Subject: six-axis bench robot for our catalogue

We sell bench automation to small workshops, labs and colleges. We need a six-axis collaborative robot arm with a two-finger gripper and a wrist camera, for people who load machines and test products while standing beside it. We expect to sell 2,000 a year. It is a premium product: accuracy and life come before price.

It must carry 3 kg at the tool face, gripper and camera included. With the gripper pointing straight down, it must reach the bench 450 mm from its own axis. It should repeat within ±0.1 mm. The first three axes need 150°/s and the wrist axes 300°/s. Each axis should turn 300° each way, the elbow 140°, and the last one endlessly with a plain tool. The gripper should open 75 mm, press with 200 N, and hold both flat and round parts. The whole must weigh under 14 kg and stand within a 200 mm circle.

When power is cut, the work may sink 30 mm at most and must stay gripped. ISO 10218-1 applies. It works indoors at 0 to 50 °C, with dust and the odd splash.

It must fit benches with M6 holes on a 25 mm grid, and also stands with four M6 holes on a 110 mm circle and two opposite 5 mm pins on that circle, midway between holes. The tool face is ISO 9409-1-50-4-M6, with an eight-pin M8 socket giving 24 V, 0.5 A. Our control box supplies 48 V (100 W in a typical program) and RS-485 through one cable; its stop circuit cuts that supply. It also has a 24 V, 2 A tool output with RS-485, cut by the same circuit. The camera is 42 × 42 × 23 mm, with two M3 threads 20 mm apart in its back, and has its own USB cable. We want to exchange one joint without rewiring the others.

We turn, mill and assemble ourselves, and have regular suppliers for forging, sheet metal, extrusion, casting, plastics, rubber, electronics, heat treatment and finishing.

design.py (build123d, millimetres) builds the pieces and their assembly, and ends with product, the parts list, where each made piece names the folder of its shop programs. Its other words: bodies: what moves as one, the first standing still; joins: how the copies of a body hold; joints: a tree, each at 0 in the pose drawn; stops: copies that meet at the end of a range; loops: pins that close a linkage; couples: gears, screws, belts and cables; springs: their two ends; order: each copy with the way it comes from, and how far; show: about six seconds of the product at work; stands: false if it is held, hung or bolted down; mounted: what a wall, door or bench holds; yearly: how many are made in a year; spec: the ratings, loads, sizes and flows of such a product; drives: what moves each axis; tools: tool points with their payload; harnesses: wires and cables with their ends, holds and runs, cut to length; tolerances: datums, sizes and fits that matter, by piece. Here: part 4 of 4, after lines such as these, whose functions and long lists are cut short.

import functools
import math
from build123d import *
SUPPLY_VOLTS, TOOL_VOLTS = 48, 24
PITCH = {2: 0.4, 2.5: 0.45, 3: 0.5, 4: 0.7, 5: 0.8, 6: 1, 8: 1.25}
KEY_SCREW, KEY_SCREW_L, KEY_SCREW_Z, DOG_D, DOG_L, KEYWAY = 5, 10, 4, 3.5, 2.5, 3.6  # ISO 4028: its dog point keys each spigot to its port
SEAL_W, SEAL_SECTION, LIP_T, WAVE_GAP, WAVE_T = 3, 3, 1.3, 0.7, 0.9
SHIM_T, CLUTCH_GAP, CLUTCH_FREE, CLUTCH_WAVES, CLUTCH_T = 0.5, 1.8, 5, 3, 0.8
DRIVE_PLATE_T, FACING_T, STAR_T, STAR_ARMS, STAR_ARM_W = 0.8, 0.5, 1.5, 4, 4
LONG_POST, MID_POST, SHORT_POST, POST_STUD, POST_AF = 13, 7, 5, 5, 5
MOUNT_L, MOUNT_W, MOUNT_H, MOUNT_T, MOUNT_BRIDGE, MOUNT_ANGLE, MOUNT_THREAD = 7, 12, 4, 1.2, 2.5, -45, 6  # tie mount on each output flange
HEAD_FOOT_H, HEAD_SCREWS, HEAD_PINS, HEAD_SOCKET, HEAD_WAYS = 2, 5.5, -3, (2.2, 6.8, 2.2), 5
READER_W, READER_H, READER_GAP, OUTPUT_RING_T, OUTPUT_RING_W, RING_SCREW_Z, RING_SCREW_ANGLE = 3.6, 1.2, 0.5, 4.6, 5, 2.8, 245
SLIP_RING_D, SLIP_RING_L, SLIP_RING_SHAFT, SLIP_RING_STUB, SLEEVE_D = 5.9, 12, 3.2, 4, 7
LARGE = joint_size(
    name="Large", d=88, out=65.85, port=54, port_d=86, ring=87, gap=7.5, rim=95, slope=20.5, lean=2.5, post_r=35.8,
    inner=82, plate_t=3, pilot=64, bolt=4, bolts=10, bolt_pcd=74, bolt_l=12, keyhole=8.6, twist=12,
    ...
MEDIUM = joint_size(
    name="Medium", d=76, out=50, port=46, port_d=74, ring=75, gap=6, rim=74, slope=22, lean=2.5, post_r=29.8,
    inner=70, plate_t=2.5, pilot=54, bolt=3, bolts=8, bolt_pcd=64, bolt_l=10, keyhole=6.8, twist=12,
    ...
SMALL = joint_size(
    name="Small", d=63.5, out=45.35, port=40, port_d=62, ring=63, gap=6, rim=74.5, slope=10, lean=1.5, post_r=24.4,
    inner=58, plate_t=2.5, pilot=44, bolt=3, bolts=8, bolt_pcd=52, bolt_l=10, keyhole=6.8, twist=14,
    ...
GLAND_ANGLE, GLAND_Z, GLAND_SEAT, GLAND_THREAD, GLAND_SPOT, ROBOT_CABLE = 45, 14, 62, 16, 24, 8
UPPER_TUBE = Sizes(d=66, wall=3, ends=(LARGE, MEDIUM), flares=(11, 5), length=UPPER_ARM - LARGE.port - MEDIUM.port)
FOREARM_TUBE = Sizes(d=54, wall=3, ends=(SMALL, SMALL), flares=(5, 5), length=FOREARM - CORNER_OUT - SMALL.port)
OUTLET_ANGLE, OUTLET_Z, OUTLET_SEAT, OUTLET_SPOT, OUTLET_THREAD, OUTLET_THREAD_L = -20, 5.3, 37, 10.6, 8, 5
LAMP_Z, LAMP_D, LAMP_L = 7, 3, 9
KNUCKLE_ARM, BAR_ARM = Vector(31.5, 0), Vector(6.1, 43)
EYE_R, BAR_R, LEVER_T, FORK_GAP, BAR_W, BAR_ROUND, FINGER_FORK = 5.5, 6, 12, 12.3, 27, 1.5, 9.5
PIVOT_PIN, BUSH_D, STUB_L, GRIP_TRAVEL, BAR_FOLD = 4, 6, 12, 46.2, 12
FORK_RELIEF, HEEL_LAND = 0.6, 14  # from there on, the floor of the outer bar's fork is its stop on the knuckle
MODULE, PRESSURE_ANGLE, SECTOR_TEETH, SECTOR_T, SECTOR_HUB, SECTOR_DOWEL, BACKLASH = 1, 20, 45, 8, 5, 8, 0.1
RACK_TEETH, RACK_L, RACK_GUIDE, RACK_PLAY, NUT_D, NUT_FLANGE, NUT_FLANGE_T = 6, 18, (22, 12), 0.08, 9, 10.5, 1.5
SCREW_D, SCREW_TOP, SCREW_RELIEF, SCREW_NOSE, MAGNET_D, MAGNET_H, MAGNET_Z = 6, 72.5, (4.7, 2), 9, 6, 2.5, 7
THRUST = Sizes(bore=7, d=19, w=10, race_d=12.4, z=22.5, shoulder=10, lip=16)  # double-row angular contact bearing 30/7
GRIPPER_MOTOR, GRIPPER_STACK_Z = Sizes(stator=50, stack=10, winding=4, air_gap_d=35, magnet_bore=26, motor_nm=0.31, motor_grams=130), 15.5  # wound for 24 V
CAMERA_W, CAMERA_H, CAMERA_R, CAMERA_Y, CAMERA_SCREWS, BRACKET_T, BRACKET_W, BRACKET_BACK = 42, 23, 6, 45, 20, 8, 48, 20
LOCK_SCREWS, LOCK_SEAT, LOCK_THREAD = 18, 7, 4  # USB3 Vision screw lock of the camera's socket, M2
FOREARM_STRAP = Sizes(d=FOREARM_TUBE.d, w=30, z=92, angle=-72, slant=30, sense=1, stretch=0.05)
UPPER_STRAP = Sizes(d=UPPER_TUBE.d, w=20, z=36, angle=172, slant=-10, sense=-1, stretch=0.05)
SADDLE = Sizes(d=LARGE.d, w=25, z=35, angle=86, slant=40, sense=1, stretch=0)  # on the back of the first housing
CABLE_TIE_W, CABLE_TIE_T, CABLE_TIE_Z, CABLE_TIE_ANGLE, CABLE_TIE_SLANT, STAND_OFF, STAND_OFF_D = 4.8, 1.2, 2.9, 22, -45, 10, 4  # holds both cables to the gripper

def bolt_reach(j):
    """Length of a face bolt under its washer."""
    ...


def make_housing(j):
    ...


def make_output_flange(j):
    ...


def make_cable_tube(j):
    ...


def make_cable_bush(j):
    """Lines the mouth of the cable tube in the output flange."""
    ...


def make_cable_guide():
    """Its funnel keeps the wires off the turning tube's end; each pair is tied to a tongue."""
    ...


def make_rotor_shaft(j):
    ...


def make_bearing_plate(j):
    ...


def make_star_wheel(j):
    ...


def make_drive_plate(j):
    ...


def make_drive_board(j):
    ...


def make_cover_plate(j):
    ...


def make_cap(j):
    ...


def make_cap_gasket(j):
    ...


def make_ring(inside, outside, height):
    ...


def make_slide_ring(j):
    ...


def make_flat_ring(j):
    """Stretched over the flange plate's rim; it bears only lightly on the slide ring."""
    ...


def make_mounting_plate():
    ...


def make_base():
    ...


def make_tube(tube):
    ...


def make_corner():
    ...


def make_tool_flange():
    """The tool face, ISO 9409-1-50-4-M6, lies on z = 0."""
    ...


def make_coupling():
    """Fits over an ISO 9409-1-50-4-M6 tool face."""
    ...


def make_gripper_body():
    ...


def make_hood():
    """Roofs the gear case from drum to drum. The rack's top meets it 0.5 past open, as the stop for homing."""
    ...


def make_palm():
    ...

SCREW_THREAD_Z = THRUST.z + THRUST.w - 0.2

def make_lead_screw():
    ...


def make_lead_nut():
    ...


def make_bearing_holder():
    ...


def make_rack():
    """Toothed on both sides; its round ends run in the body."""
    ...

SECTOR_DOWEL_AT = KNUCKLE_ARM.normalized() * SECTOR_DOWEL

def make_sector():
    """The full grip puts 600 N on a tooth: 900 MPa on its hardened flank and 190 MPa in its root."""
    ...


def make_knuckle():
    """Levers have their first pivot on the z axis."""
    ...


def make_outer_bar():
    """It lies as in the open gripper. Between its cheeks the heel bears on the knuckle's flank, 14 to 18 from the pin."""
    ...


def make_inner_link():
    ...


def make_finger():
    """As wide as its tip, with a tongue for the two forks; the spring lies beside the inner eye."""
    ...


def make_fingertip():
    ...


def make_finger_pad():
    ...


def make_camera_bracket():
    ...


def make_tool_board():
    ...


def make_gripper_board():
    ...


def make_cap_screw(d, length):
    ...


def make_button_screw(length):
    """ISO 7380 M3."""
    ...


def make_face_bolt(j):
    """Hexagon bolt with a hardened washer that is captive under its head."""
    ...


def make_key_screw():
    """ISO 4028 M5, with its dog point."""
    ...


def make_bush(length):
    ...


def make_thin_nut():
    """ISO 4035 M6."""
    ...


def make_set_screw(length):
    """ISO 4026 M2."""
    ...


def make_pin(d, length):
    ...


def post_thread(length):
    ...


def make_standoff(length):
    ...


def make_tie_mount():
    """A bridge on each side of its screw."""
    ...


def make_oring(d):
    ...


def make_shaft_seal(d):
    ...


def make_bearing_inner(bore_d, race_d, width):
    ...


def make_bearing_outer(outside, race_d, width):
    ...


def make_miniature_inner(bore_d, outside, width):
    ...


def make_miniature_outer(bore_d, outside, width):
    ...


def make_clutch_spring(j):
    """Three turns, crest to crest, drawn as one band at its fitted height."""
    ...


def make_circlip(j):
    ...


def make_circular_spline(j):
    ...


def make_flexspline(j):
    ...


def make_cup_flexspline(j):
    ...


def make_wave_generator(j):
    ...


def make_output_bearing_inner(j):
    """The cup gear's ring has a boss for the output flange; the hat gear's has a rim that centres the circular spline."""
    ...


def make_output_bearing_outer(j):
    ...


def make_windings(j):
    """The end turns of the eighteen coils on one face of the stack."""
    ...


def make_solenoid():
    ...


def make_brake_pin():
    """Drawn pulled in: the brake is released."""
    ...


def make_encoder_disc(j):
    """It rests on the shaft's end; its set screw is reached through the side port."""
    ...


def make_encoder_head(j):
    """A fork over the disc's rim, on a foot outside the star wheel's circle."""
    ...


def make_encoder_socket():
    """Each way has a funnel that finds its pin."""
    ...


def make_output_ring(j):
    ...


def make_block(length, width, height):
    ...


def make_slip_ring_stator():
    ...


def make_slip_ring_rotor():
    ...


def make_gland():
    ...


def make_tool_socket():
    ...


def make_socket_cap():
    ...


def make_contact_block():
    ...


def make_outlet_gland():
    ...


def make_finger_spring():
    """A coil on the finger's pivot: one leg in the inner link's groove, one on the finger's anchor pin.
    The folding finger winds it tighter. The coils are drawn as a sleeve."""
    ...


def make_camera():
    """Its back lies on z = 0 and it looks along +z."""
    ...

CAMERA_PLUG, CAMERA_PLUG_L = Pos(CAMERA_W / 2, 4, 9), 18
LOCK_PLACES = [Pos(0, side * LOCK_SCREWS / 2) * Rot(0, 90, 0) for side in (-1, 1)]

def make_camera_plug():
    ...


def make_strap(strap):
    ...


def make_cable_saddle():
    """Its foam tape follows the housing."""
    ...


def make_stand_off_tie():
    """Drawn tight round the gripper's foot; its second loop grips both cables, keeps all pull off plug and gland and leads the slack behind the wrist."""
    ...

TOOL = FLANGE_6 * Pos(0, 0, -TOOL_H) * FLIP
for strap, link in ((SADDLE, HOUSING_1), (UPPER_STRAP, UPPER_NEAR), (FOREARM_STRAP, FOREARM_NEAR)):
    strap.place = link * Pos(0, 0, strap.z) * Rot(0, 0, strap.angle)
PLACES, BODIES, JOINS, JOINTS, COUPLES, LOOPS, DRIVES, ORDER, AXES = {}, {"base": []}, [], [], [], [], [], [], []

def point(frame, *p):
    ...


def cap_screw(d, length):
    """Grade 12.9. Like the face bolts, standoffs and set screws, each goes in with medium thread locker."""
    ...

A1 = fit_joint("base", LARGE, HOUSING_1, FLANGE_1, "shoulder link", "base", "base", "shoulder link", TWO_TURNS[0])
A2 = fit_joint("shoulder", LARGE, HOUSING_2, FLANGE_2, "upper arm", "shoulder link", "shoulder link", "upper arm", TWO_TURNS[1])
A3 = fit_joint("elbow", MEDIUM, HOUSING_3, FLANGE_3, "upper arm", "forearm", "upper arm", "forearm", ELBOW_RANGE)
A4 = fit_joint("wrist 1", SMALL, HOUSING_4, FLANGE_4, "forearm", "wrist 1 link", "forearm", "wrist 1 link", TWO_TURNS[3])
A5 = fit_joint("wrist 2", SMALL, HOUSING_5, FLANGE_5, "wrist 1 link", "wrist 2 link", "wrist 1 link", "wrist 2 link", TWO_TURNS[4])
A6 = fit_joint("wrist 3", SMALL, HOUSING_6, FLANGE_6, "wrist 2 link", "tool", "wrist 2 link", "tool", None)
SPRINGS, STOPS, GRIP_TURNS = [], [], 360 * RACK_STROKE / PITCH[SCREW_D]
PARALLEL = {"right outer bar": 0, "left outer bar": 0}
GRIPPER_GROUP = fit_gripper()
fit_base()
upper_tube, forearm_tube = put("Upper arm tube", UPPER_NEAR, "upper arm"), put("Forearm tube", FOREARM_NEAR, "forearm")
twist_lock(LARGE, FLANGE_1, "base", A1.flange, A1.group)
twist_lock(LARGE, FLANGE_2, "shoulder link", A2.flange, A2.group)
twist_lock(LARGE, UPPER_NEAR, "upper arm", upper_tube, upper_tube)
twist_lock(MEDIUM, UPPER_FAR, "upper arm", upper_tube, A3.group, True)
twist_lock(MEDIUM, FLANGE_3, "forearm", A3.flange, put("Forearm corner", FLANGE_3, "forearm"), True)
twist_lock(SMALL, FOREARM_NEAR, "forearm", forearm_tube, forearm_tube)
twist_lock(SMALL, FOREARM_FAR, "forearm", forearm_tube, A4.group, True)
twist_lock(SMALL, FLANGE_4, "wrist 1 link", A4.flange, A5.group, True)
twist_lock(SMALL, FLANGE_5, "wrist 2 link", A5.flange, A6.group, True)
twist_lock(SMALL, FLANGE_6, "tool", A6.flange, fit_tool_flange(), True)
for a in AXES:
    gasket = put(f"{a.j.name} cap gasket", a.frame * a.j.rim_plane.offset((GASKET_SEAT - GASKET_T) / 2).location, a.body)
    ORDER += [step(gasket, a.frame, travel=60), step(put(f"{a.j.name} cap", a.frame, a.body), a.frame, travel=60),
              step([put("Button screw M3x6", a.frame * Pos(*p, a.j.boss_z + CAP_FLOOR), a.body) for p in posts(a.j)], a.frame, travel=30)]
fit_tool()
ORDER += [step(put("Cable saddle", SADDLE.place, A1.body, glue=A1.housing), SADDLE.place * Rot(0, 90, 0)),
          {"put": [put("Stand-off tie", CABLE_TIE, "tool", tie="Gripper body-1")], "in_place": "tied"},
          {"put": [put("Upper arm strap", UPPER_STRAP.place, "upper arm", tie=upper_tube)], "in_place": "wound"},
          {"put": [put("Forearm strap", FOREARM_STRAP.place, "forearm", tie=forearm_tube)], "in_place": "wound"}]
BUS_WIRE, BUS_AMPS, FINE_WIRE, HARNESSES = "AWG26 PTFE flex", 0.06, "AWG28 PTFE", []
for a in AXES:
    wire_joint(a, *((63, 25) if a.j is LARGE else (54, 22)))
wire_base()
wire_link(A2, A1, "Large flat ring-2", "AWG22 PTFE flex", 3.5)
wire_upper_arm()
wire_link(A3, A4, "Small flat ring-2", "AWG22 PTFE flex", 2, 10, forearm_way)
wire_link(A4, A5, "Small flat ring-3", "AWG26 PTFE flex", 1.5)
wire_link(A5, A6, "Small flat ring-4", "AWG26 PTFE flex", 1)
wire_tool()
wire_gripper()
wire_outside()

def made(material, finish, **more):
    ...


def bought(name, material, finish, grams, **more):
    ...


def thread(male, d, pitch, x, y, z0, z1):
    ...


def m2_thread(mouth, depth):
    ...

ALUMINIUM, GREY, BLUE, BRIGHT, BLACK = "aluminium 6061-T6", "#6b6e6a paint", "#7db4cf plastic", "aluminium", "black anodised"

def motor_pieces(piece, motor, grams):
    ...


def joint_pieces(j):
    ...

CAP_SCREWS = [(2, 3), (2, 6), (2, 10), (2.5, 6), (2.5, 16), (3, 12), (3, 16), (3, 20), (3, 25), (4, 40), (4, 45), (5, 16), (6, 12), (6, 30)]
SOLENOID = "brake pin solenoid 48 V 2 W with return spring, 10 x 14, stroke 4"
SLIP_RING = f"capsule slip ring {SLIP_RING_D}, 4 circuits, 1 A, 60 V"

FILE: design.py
GRIP_MOTOR = f"frameless torque motor {GRIPPER_MOTOR.stator} x {GRIPPER_MOTOR.stack}, bore {GRIPPER_MOTOR.magnet_bore}, {GRIPPER_MOTOR.motor_nm} N m, {TOOL_VOLTS} V, 0.1 N m per A"
PIECES = {
    **joint_pieces(LARGE), **joint_pieces(MEDIUM), **joint_pieces(SMALL),
    "Mounting plate": made(ALUMINIUM, BRIGHT), "Base": made(ALUMINIUM, BRIGHT), "Upper arm tube": made(ALUMINIUM, BRIGHT), "Forearm tube": made(ALUMINIUM, BRIGHT),
    "Forearm corner": made("aluminium A356", GREY), "Tool flange": made(ALUMINIUM, BRIGHT), "Tool board": made("FR4", "green"), "Wrist 3 drive board": made("FR4", "green"),
    "Coupling": made(ALUMINIUM, BLACK), "Gripper body": made(ALUMINIUM, BLACK), "Palm": made(ALUMINIUM, BLACK), "Gripper board": made("FR4", "green"),
    "Lead screw": made("stainless steel 303", "bright steel", threads=[thread(True, SCREW_D, PITCH[SCREW_D], 0, 0, SCREW_TOP, SCREW_THREAD_Z)]),
    "Lead nut": made("phosphor bronze", "bronze", threads=[thread(False, SCREW_D, PITCH[SCREW_D], 0, 0, -RACK_L / 2, RACK_L / 2)]),
    "Rack": made("alloy steel 42CrMo4", "blackened steel"), "Sector": made("alloy steel 42CrMo4", "blackened steel"),
    "Bearing holder": made(ALUMINIUM, BRIGHT), "Hood": made("aluminium 5052-H32", BLACK),
    "Knuckle": made("aluminium 7075-T6", BLACK), "Outer bar": made(ALUMINIUM, BLACK),
    "Inner link": made(ALUMINIUM, BLACK), "Finger": made(ALUMINIUM, BLACK), "Fingertip": made(ALUMINIUM, "#14648c anodised"), "Finger pad": made("rubber NBR", "black rubber"),
    "Camera bracket": made(ALUMINIUM, BLACK), "Cable guide": made("PA6", "white plastic"),
    "Brake solenoid": bought(SOLENOID, "steel and copper", "zinc steel", 8), "Brake pin": bought(SOLENOID, "hardened steel", "bright steel", 1.4),
    "Tie mount": bought(f"screw-on cable tie mount {MOUNT_W} x {MOUNT_L} x {MOUNT_H}, for M3", "PA6", "white plastic", 0.2),
    "Encoder socket": bought(f"surface-mount socket strip, {HEAD_WAYS} ways, 1.27 pitch, 2.2 high", "PBT-GF30", "black plastic", 0.1),
    "Output encoder reader": bought("magnetic absolute encoder reader chip, 18 bit, 3.3 V", "epoxy", "black plastic", 0.1),
    "Slip ring stator": bought(SLIP_RING, "PBT-GF30", "black plastic", 2), "Slip ring rotor": bought(SLIP_RING, "PBT-GF30", "brass", 1),
    "Slip ring sleeve": bought(f"silicone tube 3 x {SLEEVE_D}, cut to length", "silicone", "white rubber", 0.1),
    "Cable gland": bought("short nickel-plated screen gland M16 x 1.5 for an 8 mm cable", "brass", "nickel", 24, threads=[thread(True, GLAND_THREAD, 1.5, 0, 0, 0, -7)]),
    "Tool socket": bought("M8 panel connector, 8 pins, with leads", "brass", "nickel", 5, threads=[thread(True, 8, 1, 0, 0, 0, -6), thread(True, 8, 1, 0, 0, 2.5, 9)]),
    "Tool socket cap": bought("M8 screw-on protective cap", "brass", "nickel", 2, threads=[thread(False, 8, 1, 0, 0, 0, 7)]),
    "Spring contact block": bought("spring-loaded contact block, 4 pins, 2.54 pitch, 2 A, with two locating pegs", "PBT-GF30", "black plastic", 1),
    "Outlet gland": bought("cable gland M8 x 1.25 for a cable of 3 to 5", "PA6", "black plastic", 2, threads=[thread(True, OUTLET_THREAD, PITCH[OUTLET_THREAD], 0, 0, 0, -OUTLET_THREAD_L)]),
    "Light pipe": bought("rigid light pipe 3 x 9.5", "PC", "#4a7dff plastic", 0.1), **motor_pieces("Gripper motor", GRIP_MOTOR, GRIPPER_MOTOR.motor_grams),
    "Encoder magnet": bought(f"diametrically magnetised encoder magnet {MAGNET_D} x {MAGNET_H}", "neodymium", "nickel", 0.5),
    **{f"Lead screw bearing {ring} ring": bought("sealed double-row angular contact ball bearing 30/7-2RS, 7 x 19 x 10", "bearing steel", "bright steel", grams)
       for ring, grams in (("inner", 4), ("outer", 8))},
    "Finger spring": bought("torsion spring, wire 0.7, 6.5 across, 8.7 coils, left hand, FREE 120 degrees beyond its seat", "spring steel", "steel", 0.5, flexible=True),
    **{f"Bush 4x6x{length}": bought(f"plain bush 4 x 6 x {length}, solid bronze CuSn8", "phosphor bronze", "bronze", length / 7) for length in (8, 12)},  # reamed once pressed in, and greased
    "Depth camera": bought("stereo depth camera 42 x 42 x 23, USB 3, 5 V 2 W", "aluminium", "aluminium", 60,
                           threads=[thread(False, 3, 0.5, x, 0, 0, 4.5) for x in (-CAMERA_SCREWS / 2, CAMERA_SCREWS / 2)] + [m2_thread(CAMERA_PLUG * place, LOCK_THREAD) for place in LOCK_PLACES]),
    "Camera plug": bought("angled USB 3 micro-B screw-lock plug of the camera cable", "PVC", "black plastic", 6),
    "Stand-off tie": bought(f"double-loop cable tie {CABLE_TIE_W} x 300 with a swivel stand-off of {STAND_OFF}", "PA6", "black plastic", 2),
    "Cable saddle": bought(f"self-adhesive double cable clamp {SADDLE.w} x {SADDLE.w}, on acrylic foam tape", "PA6", "black plastic", 1.4),
    "Upper arm strap": bought("hook-and-loop cable strap 20 wide", "fabric", "black fabric", 4), "Forearm strap": bought("hook-and-loop cable strap 30 wide", "fabric", "black fabric", 5),
    **{f"Standoff M3x{length}": bought(f"male-female hexagon standoff M3 x {length} + {POST_STUD}, 5 across flats, brass", "brass", "nickel", 0.18 * length,
                                       threads=[thread(True, 3, 0.5, 0, 0, 0, -POST_STUD), thread(False, 3, 0.5, 0, 0, length, length - post_thread(length))])
       for length in (SHORT_POST, MID_POST, LONG_POST)},
    **{cap_screw(d, length): {"bought": f"ISO4762 M{d}x{length}"} for d, length in CAP_SCREWS},
    cap_screw(3, 8): {"bought": "ISO4762 M3x8", "finish": "zinc steel"},
    **{f"Face bolt M{j.bolt}x{j.bolt_l}": bought(f"hexagon bolt with captive washer ISO 10644 M{j.bolt} x {j.bolt_l}, 10.9, S1, small series", "alloy steel", "zinc steel", grams,
                                                 threads=[thread(True, j.bolt, PITCH[j.bolt], 0, 0, 0, -bolt_reach(j))]) for j, grams in ((LARGE, 2.1), (SMALL, 0.9))},
    "Key screw": bought(f"socket set screw with dog point ISO 4028 M{KEY_SCREW} x {KEY_SCREW_L}, 45H", "alloy steel", "blackened steel", 0.9,
                        threads=[thread(True, KEY_SCREW, PITCH[KEY_SCREW], 0, 0, 0, DOG_L - KEY_SCREW_L)]),
    **{f"Button screw {size}": {"bought": f"ISO7380 {size}", "finish": "zinc steel"} for size in ("M3x6", "M3x8")},
    **{f"Dowel {size}": {"bought": f"ISO2338 {size}"} for size in ("2x12", "5x12", "6x12")},
    **{f"{kind} {d}x{length}": bought(f"hardened dowel pin {d} m6 x {length}, steel, ISO 8734", "hardened steel, 60 HRC", "ground steel", grams)
       for kind, d, length, grams in (("Dowel", 3, 12, 0.7), ("Pin", PIVOT_PIN, STUB_L, 1.2), ("Pin", PIVOT_PIN, 28, 2.8))},
    "Earth screw": {"bought": "ISO4762 M4x6"}, "Thin nut M6": {"bought": "ISO4035 M6"},
    **{f"Set screw {size}": {"bought": f"ISO4026 {size}"} for size in ("M2x2.5", "M2x5")}}
for name, entry in PIECES.items():
    if "bought" not in entry:
        entry["folder"] = name.lower().replace(" ", "_")


def close_holes(thickness, z, *holes, faces=()):
    """Tolerances of a lever, from its side and its first hole."""
    return {"datums": [[4, 0, thickness / 2], [0, 0, z]],
            "features": [{"at": [x, y, z], "d": d, "position": position} for x, y, d, position in holes] + [{"at": at, "place": 0.04} for at in faces]}


# Bush and dowel are pressed through both knuckle and sector, so their holes are held closely to each other.
# So are the bar's heel and the knuckle's flank to their pin holes: at their limits a pad tilts by 0.5 degrees.
TOLERANCES = {"Sector": close_holes(SECTOR_T, 0, (0, 0, BUSH_D, 0.012), (SECTOR_DOWEL_AT.X, SECTOR_DOWEL_AT.Y, 2.98, 0.012)),
              "Knuckle": close_holes(LEVER_T, LEVER_T / 2 - 1, (0, 0, BUSH_D, 0.012), (SECTOR_DOWEL, 0, 2.98, 0.012), (KNUCKLE_ARM.length, 0, BUSH_D, 0.03),
                                     faces=[[KNUCKLE_ARM.length - HEEL_LAND - 2, EYE_R, 0]]),
              "Outer bar": close_holes(BAR_W, BAR_W / 2 - 1, (0, 0, PIVOT_PIN - 0.02, 0.03), faces=[[-HEEL_LAND - 2, EYE_R, 0]])}


def copies(piece, shape):
    return [place * shape for place in PLACES[piece]]


if __name__ == "__main__":
    assembly = Compound(children=[
        *copies("Large housing", make_housing(LARGE)),  # Large housing
        *copies("Large output flange", make_output_flange(LARGE)),  # Large output flange
        *copies("Large cable tube", make_cable_tube(LARGE)),  # Large cable tube
        *copies("Large cable bush", make_cable_bush(LARGE)),  # Large cable bush
        *copies("Large rotor shaft", make_rotor_shaft(LARGE)),  # Large rotor shaft
        *copies("Large bearing plate", make_bearing_plate(LARGE)),  # Large bearing plate
        *copies("Large brake star wheel", make_star_wheel(LARGE)),  # Large brake star wheel
        *copies("Large cover plate", make_cover_plate(LARGE)),  # Large cover plate
        *copies("Large drive board", make_drive_board(LARGE)),  # Large drive board
        *copies("Large cap", make_cap(LARGE)),  # Large cap
        *copies("Large cap gasket", make_cap_gasket(LARGE)),  # Large cap gasket
        *copies("Large slide ring", make_slide_ring(LARGE)),  # Large slide ring
        *copies("Large flat ring", make_flat_ring(LARGE)),  # Large flat ring
        *copies("Large circular spline", make_circular_spline(LARGE)),  # Large circular spline
        *copies("Large flexspline", make_flexspline(LARGE)),  # Large flexspline
        *copies("Large wave generator", make_wave_generator(LARGE)),  # Large wave generator
        *copies("Large crossed roller outer ring", make_output_bearing_outer(LARGE)),  # Large crossed roller outer ring
        *copies("Large crossed roller inner ring", make_output_bearing_inner(LARGE)),  # Large crossed roller inner ring
        *copies("Large motor stator", make_ring(LARGE.air_gap_d, LARGE.stator, LARGE.stack)),  # Large motor stator
        *copies("Large motor windings", make_windings(LARGE)),  # Large motor windings
        *copies("Large motor rotor", make_ring(LARGE.magnet_bore, LARGE.air_gap_d - 1.2, LARGE.stack)),  # Large motor rotor
        *copies("Large bearing inner ring", make_bearing_inner(LARGE.journal, LARGE.race_d, LARGE.bearing_w)),  # Large bearing inner ring
        *copies("Large bearing outer ring", make_bearing_outer(LARGE.bearing_d, LARGE.race_d, LARGE.bearing_w)),  # Large bearing outer ring
        *copies("Large stem bearing inner ring", make_miniature_inner(*LARGE.stem_bearing)),  # Large stem bearing inner ring
        *copies("Large stem bearing outer ring", make_miniature_outer(*LARGE.stem_bearing)),  # Large stem bearing outer ring
        *copies("Large shaft seal", make_shaft_seal(LARGE.journal)),  # Large shaft seal
        *copies("Large flange seal", make_shaft_seal(LARGE.tip_d)),  # Large flange seal
        *copies("Large spline O-ring", make_oring(LARGE.orings[0])),  # Large spline O-ring
        *copies("Large flexspline O-ring", make_oring(LARGE.orings[1])),  # Large flexspline O-ring
        *copies("Large bearing wave spring", make_ring(LARGE.wave_bore, LARGE.bearing_d - 0.3, WAVE_T)),  # Large bearing wave spring
        *copies("Large brake wave spring", make_clutch_spring(LARGE)),  # Large brake wave spring
        *copies("Large brake shim", make_ring(LARGE.journal + 0.1, LARGE.shim_d, SHIM_T)),  # Large brake shim
        *copies("Large brake facing", make_ring(LARGE.journal + 1, LARGE.facing_d, FACING_T)),  # Large brake facing
        *copies("Large brake drive plate", make_drive_plate(LARGE)),  # Large brake drive plate
        *copies("Large circlip", make_circlip(LARGE)),  # Large circlip
        *copies("Large encoder disc", make_encoder_disc(LARGE)),  # Large encoder disc
        *copies("Large encoder read head", make_encoder_head(LARGE)),  # Large encoder read head
        *copies("Large output encoder ring", make_output_ring(LARGE)),  # Large output encoder ring
        *copies("Medium housing", make_housing(MEDIUM)),  # Medium housing
        *copies("Medium output flange", make_output_flange(MEDIUM)),  # Medium output flange
        *copies("Medium cable tube", make_cable_tube(MEDIUM)),  # Medium cable tube
        *copies("Medium cable bush", make_cable_bush(MEDIUM)),  # Medium cable bush
        *copies("Medium rotor shaft", make_rotor_shaft(MEDIUM)),  # Medium rotor shaft
        *copies("Medium bearing plate", make_bearing_plate(MEDIUM)),  # Medium bearing plate
        *copies("Medium brake star wheel", make_star_wheel(MEDIUM)),  # Medium brake star wheel
        *copies("Medium cover plate", make_cover_plate(MEDIUM)),  # Medium cover plate
        *copies("Medium drive board", make_drive_board(MEDIUM)),  # Medium drive board
        *copies("Medium cap", make_cap(MEDIUM)),  # Medium cap
        *copies("Medium cap gasket", make_cap_gasket(MEDIUM)),  # Medium cap gasket
        *copies("Medium slide ring", make_slide_ring(MEDIUM)),  # Medium slide ring
        *copies("Medium flat ring", make_flat_ring(MEDIUM)),  # Medium flat ring
        *copies("Medium circular spline", make_circular_spline(MEDIUM)),  # Medium circular spline
        *copies("Medium flexspline", make_cup_flexspline(MEDIUM)),  # Medium flexspline
        *copies("Medium wave generator", make_wave_generator(MEDIUM)),  # Medium wave generator
        *copies("Medium crossed roller outer ring", make_output_bearing_outer(MEDIUM)),  # Medium crossed roller outer ring
        *copies("Medium crossed roller inner ring", make_output_bearing_inner(MEDIUM)),  # Medium crossed roller inner ring
        *copies("Medium motor stator", make_ring(MEDIUM.air_gap_d, MEDIUM.stator, MEDIUM.stack)),  # Medium motor stator
        *copies("Medium motor windings", make_windings(MEDIUM)),  # Medium motor windings
        *copies("Medium motor rotor", make_ring(MEDIUM.magnet_bore, MEDIUM.air_gap_d - 1.2, MEDIUM.stack)),  # Medium motor rotor
        *copies("Medium bearing inner ring", make_bearing_inner(MEDIUM.journal, MEDIUM.race_d, MEDIUM.bearing_w)),  # Medium bearing inner ring
        *copies("Medium bearing outer ring", make_bearing_outer(MEDIUM.bearing_d, MEDIUM.race_d, MEDIUM.bearing_w)),  # Medium bearing outer ring
        *copies("Medium stem bearing inner ring", make_miniature_inner(*MEDIUM.stem_bearing)),  # Medium stem bearing inner ring
        *copies("Medium stem bearing outer ring", make_miniature_outer(*MEDIUM.stem_bearing)),  # Medium stem bearing outer ring
        *copies("Medium shaft seal", make_shaft_seal(MEDIUM.journal)),  # Medium shaft seal
        *copies("Medium spline O-ring", make_oring(MEDIUM.orings[0])),  # Medium spline O-ring
        *copies("Medium flexspline O-ring", make_oring(MEDIUM.orings[1])),  # Medium flexspline O-ring
        *copies("Medium bearing wave spring", make_ring(MEDIUM.wave_bore, MEDIUM.bearing_d - 0.3, WAVE_T)),  # Medium bearing wave spring
        *copies("Medium brake wave spring", make_clutch_spring(MEDIUM)),  # Medium brake wave spring
        *copies("Medium brake shim", make_ring(MEDIUM.journal + 0.1, MEDIUM.shim_d, SHIM_T)),  # Medium brake shim
        *copies("Medium brake facing", make_ring(MEDIUM.journal + 1, MEDIUM.facing_d, FACING_T)),  # Medium brake facing
        *copies("Medium brake drive plate", make_drive_plate(MEDIUM)),  # Medium brake drive plate
        *copies("Medium circlip", make_circlip(MEDIUM)),  # Medium circlip
        *copies("Medium encoder disc", make_encoder_disc(MEDIUM)),  # Medium encoder disc
        *copies("Medium encoder read head", make_encoder_head(MEDIUM)),  # Medium encoder read head
        *copies("Medium output encoder ring", make_output_ring(MEDIUM)),  # Medium output encoder ring
        *copies("Small housing", make_housing(SMALL)),  # Small housing
        *copies("Small output flange", make_output_flange(SMALL)),  # Small output flange
        *copies("Small cable tube", make_cable_tube(SMALL)),  # Small cable tube
        *copies("Small cable bush", make_cable_bush(SMALL)),  # Small cable bush
        *copies("Small rotor shaft", make_rotor_shaft(SMALL)),  # Small rotor shaft
        *copies("Small bearing plate", make_bearing_plate(SMALL)),  # Small bearing plate
        *copies("Small brake star wheel", make_star_wheel(SMALL)),  # Small brake star wheel
        *copies("Small cover plate", make_cover_plate(SMALL)),  # Small cover plate
        *copies("Small drive board", make_drive_board(SMALL)),  # Small drive board
        *copies("Wrist 3 drive board", make_drive_board(SMALL)),  # Wrist 3 drive board
        *copies("Small cap", make_cap(SMALL)),  # Small cap
        *copies("Small cap gasket", make_cap_gasket(SMALL)),  # Small cap gasket
        *copies("Small slide ring", make_slide_ring(SMALL)),  # Small slide ring
        *copies("Small flat ring", make_flat_ring(SMALL)),  # Small flat ring
        *copies("Small circular spline", make_circular_spline(SMALL)),  # Small circular spline
        *copies("Small flexspline", make_flexspline(SMALL)),  # Small flexspline
        *copies("Small wave generator", make_wave_generator(SMALL)),  # Small wave generator
        *copies("Small crossed roller outer ring", make_output_bearing_outer(SMALL)),  # Small crossed roller outer ring
        *copies("Small crossed roller inner ring", make_output_bearing_inner(SMALL)),  # Small crossed roller inner ring
        *copies("Small motor stator", make_ring(SMALL.air_gap_d, SMALL.stator, SMALL.stack)),  # Small motor stator
        *copies("Small motor windings", make_windings(SMALL)),  # Small motor windings
        *copies("Small motor rotor", make_ring(SMALL.magnet_bore, SMALL.air_gap_d - 1.2, SMALL.stack)),  # Small motor rotor
        *copies("Small bearing inner ring", make_bearing_inner(SMALL.journal, SMALL.race_d, SMALL.bearing_w)),  # Small bearing inner ring
        *copies("Small bearing outer ring", make_bearing_outer(SMALL.bearing_d, SMALL.race_d, SMALL.bearing_w)),  # Small bearing outer ring
        *copies("Small stem bearing inner ring", make_miniature_inner(*SMALL.stem_bearing)),  # Small stem bearing inner ring
        *copies("Small stem bearing outer ring", make_miniature_outer(*SMALL.stem_bearing)),  # Small stem bearing outer ring
        *copies("Small shaft seal", make_shaft_seal(SMALL.journal)),  # Small shaft seal
        *copies("Small flange seal", make_shaft_seal(SMALL.tip_d)),  # Small flange seal
        *copies("Small spline O-ring", make_oring(SMALL.orings[0])),  # Small spline O-ring
        *copies("Small flexspline O-ring", make_oring(SMALL.orings[1])),  # Small flexspline O-ring
        *copies("Small bearing wave spring", make_ring(SMALL.wave_bore, SMALL.bearing_d - 0.3, WAVE_T)),  # Small bearing wave spring
        *copies("Small brake wave spring", make_clutch_spring(SMALL)),  # Small brake wave spring
        *copies("Small brake shim", make_ring(SMALL.journal + 0.1, SMALL.shim_d, SHIM_T)),  # Small brake shim
        *copies("Small brake facing", make_ring(SMALL.journal + 1, SMALL.facing_d, FACING_T)),  # Small brake facing
        *copies("Small brake drive plate", make_drive_plate(SMALL)),  # Small brake drive plate
        *copies("Small circlip", make_circlip(SMALL)),  # Small circlip
        *copies("Small encoder disc", make_encoder_disc(SMALL)),  # Small encoder disc
        *copies("Small encoder read head", make_encoder_head(SMALL)),  # Small encoder read head
        *copies("Small output encoder ring", make_output_ring(SMALL)),  # Small output encoder ring
        *copies("Mounting plate", make_mounting_plate()),  # Mounting plate
        *copies("Base", make_base()),  # Base
        *copies("Tool flange", make_tool_flange()),  # Tool flange
        *copies("Tool board", make_tool_board()),  # Tool board
        *copies("Coupling", make_coupling()),  # Coupling
        *copies("Gripper body", make_gripper_body()),  # Gripper body
        *copies("Palm", make_palm()),  # Palm
        *copies("Gripper board", make_gripper_board()),  # Gripper board
        *copies("Hood", make_hood()),  # Hood
        *copies("Lead screw", make_lead_screw()),  # Lead screw
        *copies("Lead nut", make_lead_nut()),  # Lead nut
        *copies("Bearing holder", make_bearing_holder()),  # Bearing holder
        *copies("Rack", make_rack()),  # Rack
        *copies("Sector", make_sector()),  # Sector
        *copies("Knuckle", make_knuckle()),  # Knuckle
        *copies("Outer bar", make_outer_bar()),  # Outer bar
        *copies("Inner link", make_inner_link()),  # Inner link
        *copies("Finger", make_finger()),  # Finger
        *copies("Fingertip", make_fingertip()),  # Fingertip
        *copies("Finger pad", make_finger_pad()),  # Finger pad
        *copies("Camera bracket", make_camera_bracket()),  # Camera bracket
        *copies("Brake pin", make_brake_pin()),  # Brake pin
        *copies("Slip ring stator", make_slip_ring_stator()),  # Slip ring stator
        *copies("Slip ring rotor", make_slip_ring_rotor()),  # Slip ring rotor
        *copies("Slip ring sleeve", make_ring(3, SLEEVE_D, SLIP_RING_STUB - 0.5)),  # Slip ring sleeve
        *copies("Cable guide", make_cable_guide()),  # Cable guide
        *copies("Tie mount", make_tie_mount()),  # Tie mount
        *copies("Tool socket", make_tool_socket()),  # Tool socket
        *copies("Outlet gland", make_outlet_gland()),  # Outlet gland
        *copies("Finger spring", make_finger_spring()),  # Finger spring
        *copies("Camera plug", make_camera_plug()),  # Camera plug
        *copies("Upper arm tube", make_tube(UPPER_TUBE)),  # Upper arm tube
        *copies("Forearm tube", make_tube(FOREARM_TUBE)),  # Forearm tube
        *copies("Forearm corner", make_corner()),  # Forearm corner
        *copies("Brake solenoid", make_solenoid()),  # Brake solenoid
        *copies("Output encoder reader", make_block(READER_W, READER_W, READER_H)),  # Output encoder reader
        *copies("Cable gland", make_gland()),  # Cable gland
        *copies("Tool socket cap", make_socket_cap()),  # Tool socket cap
        *copies("Spring contact block", make_contact_block()),  # Spring contact block
        *copies("Light pipe", make_pin(LAMP_D - 0.06, LAMP_L + 0.5)),  # Light pipe
        *copies("Gripper motor stator", make_ring(GRIPPER_MOTOR.air_gap_d, GRIPPER_MOTOR.stator, GRIPPER_MOTOR.stack)),  # Gripper motor stator
        *copies("Gripper motor windings", make_windings(GRIPPER_MOTOR)),  # Gripper motor windings
        *copies("Gripper motor rotor", make_ring(GRIPPER_MOTOR.magnet_bore, GRIPPER_MOTOR.air_gap_d - 1.2, GRIPPER_MOTOR.stack)),  # Gripper motor rotor
        *copies("Encoder magnet", make_pin(MAGNET_D, MAGNET_H)),  # Encoder magnet
        *copies("Lead screw bearing inner ring", make_bearing_inner(THRUST.bore, THRUST.race_d, THRUST.w)),  # Lead screw bearing inner ring
        *copies("Lead screw bearing outer ring", make_bearing_outer(THRUST.d, THRUST.race_d, THRUST.w)),  # Lead screw bearing outer ring
        *copies("Thin nut M6", make_thin_nut()),  # Thin nut M6
        *copies("Bush 4x6x8", make_bush(8)),  # Bush 4x6x8
        *copies("Bush 4x6x12", make_bush(12)),  # Bush 4x6x12
        *copies("Depth camera", make_camera()),  # Depth camera
        *copies("Stand-off tie", make_stand_off_tie()),  # Stand-off tie
        *copies("Upper arm strap", make_strap(UPPER_STRAP)),  # Upper arm strap
        *copies("Forearm strap", make_strap(FOREARM_STRAP)),  # Forearm strap
        *copies("Cable saddle", make_cable_saddle()),  # Cable saddle
        *copies("Standoff M3x5", make_standoff(SHORT_POST)),  # Standoff M3x5
        *copies("Standoff M3x7", make_standoff(MID_POST)),  # Standoff M3x7
        *copies("Standoff M3x13", make_standoff(LONG_POST)),  # Standoff M3x13
        *copies("Screw M2x3", make_cap_screw(2, 3)),  # Screw M2x3
        *copies("Screw M2x6", make_cap_screw(2, 6)),  # Screw M2x6
        *copies("Screw M2x10", make_cap_screw(2, 10)),  # Screw M2x10
        *copies("Screw M2.5x6", make_cap_screw(2.5, 6)),  # Screw M2.5x6
        *copies("Screw M2.5x16", make_cap_screw(2.5, 16)),  # Screw M2.5x16
        *copies("Screw M3x8", make_cap_screw(3, 8)),  # Screw M3x8
        *copies("Screw M3x12", make_cap_screw(3, 12)),  # Screw M3x12
        *copies("Screw M3x16", make_cap_screw(3, 16)),  # Screw M3x16
        *copies("Screw M3x20", make_cap_screw(3, 20)),  # Screw M3x20
        *copies("Screw M3x25", make_cap_screw(3, 25)),  # Screw M3x25
        *copies("Screw M4x40", make_cap_screw(4, 40)),  # Screw M4x40
        *copies("Screw M4x45", make_cap_screw(4, 45)),  # Screw M4x45
        *copies("Screw M5x16", make_cap_screw(5, 16)),  # Screw M5x16
        *copies("Screw M6x12", make_cap_screw(6, 12)),  # Screw M6x12
        *copies("Screw M6x30", make_cap_screw(6, 30)),  # Screw M6x30
        *copies("Face bolt M3x10", make_face_bolt(SMALL)),  # Face bolt M3x10
        *copies("Face bolt M4x12", make_face_bolt(LARGE)),  # Face bolt M4x12
        *copies("Key screw", make_key_screw()),  # Key screw
        *copies("Button screw M3x6", make_button_screw(6)),  # Button screw M3x6
        *copies("Button screw M3x8", make_button_screw(8)),  # Button screw M3x8
        *copies("Earth screw", make_cap_screw(4, 6)),  # Earth screw
        *copies("Set screw M2x2.5", make_set_screw(2.5)),  # Set screw M2x2.5
        *copies("Set screw M2x5", make_set_screw(5)),  # Set screw M2x5
        *copies("Encoder socket", make_encoder_socket()),  # Encoder socket
        *copies("Dowel 2x12", make_pin(2, 12)),  # Dowel 2x12
        *copies("Dowel 3x12", make_pin(3, 12)),  # Dowel 3x12
        *copies("Dowel 5x12", make_pin(5, 12)),  # Dowel 5x12
        *copies("Dowel 6x12", make_pin(6, 12)),  # Dowel 6x12
        *copies("Pin 4x12", make_pin(4, 12)),  # Pin 4x12
        *copies("Pin 4x28", make_pin(4, 28)),  # Pin 4x28
    ])

product = {
    "name": "Six-axis collaborative robot arm with two-finger gripper",
    "yearly": 2000,
    "pieces": PIECES, "bodies": BODIES, "joins": JOINS, "joints": JOINTS, "couples": COUPLES, "loops": LOOPS, "stops": STOPS, "springs": SPRINGS, "drives": DRIVES,
    "harnesses": HARNESSES, "order": ORDER,
    "tools": [{"on": "Tool flange-1", "at": point(TOOL, 0, 0, 0), "payload_kg": 3}],  # gripper and camera count toward it, and leave 1.8 kg between the pads
    "tolerances": TOLERANCES,
    "stands": False, "mounted": ["Mounting plate-1"],
    "show": [{"move": {"shoulder": 5, "wrist 1": -4}, "seconds": 0.7},
             {"move": {"gripper": 0.6 * GRIP_TURNS, **PARALLEL}, "seconds": 0.6},
             {"move": {"base": -60, "shoulder": -25, "elbow": -12, "wrist 1": -50, "wrist 2": -50, "wrist 3": 60}, "seconds": 1.4},
             {"move": {"base": -130, "shoulder": 20, "elbow": -25, "wrist 1": -14, "wrist 2": -6, "wrist 3": 135}, "seconds": 1.4},
             {"move": {"gripper": 0, **PARALLEL}, "seconds": 0.6},
             {"move": {"base": 0, "shoulder": 0, "elbow": 0, "wrist 1": 0, "wrist 2": 0, "wrist 3": 0}, "seconds": 1.8}],
    "spec": {"grams": 12500, "volts": 48, "watts": 100, "celsius": [0, 50], "mates": [["Base-1", "PCD 110"], ["Tool flange-1", "PCD 50"]]},
}
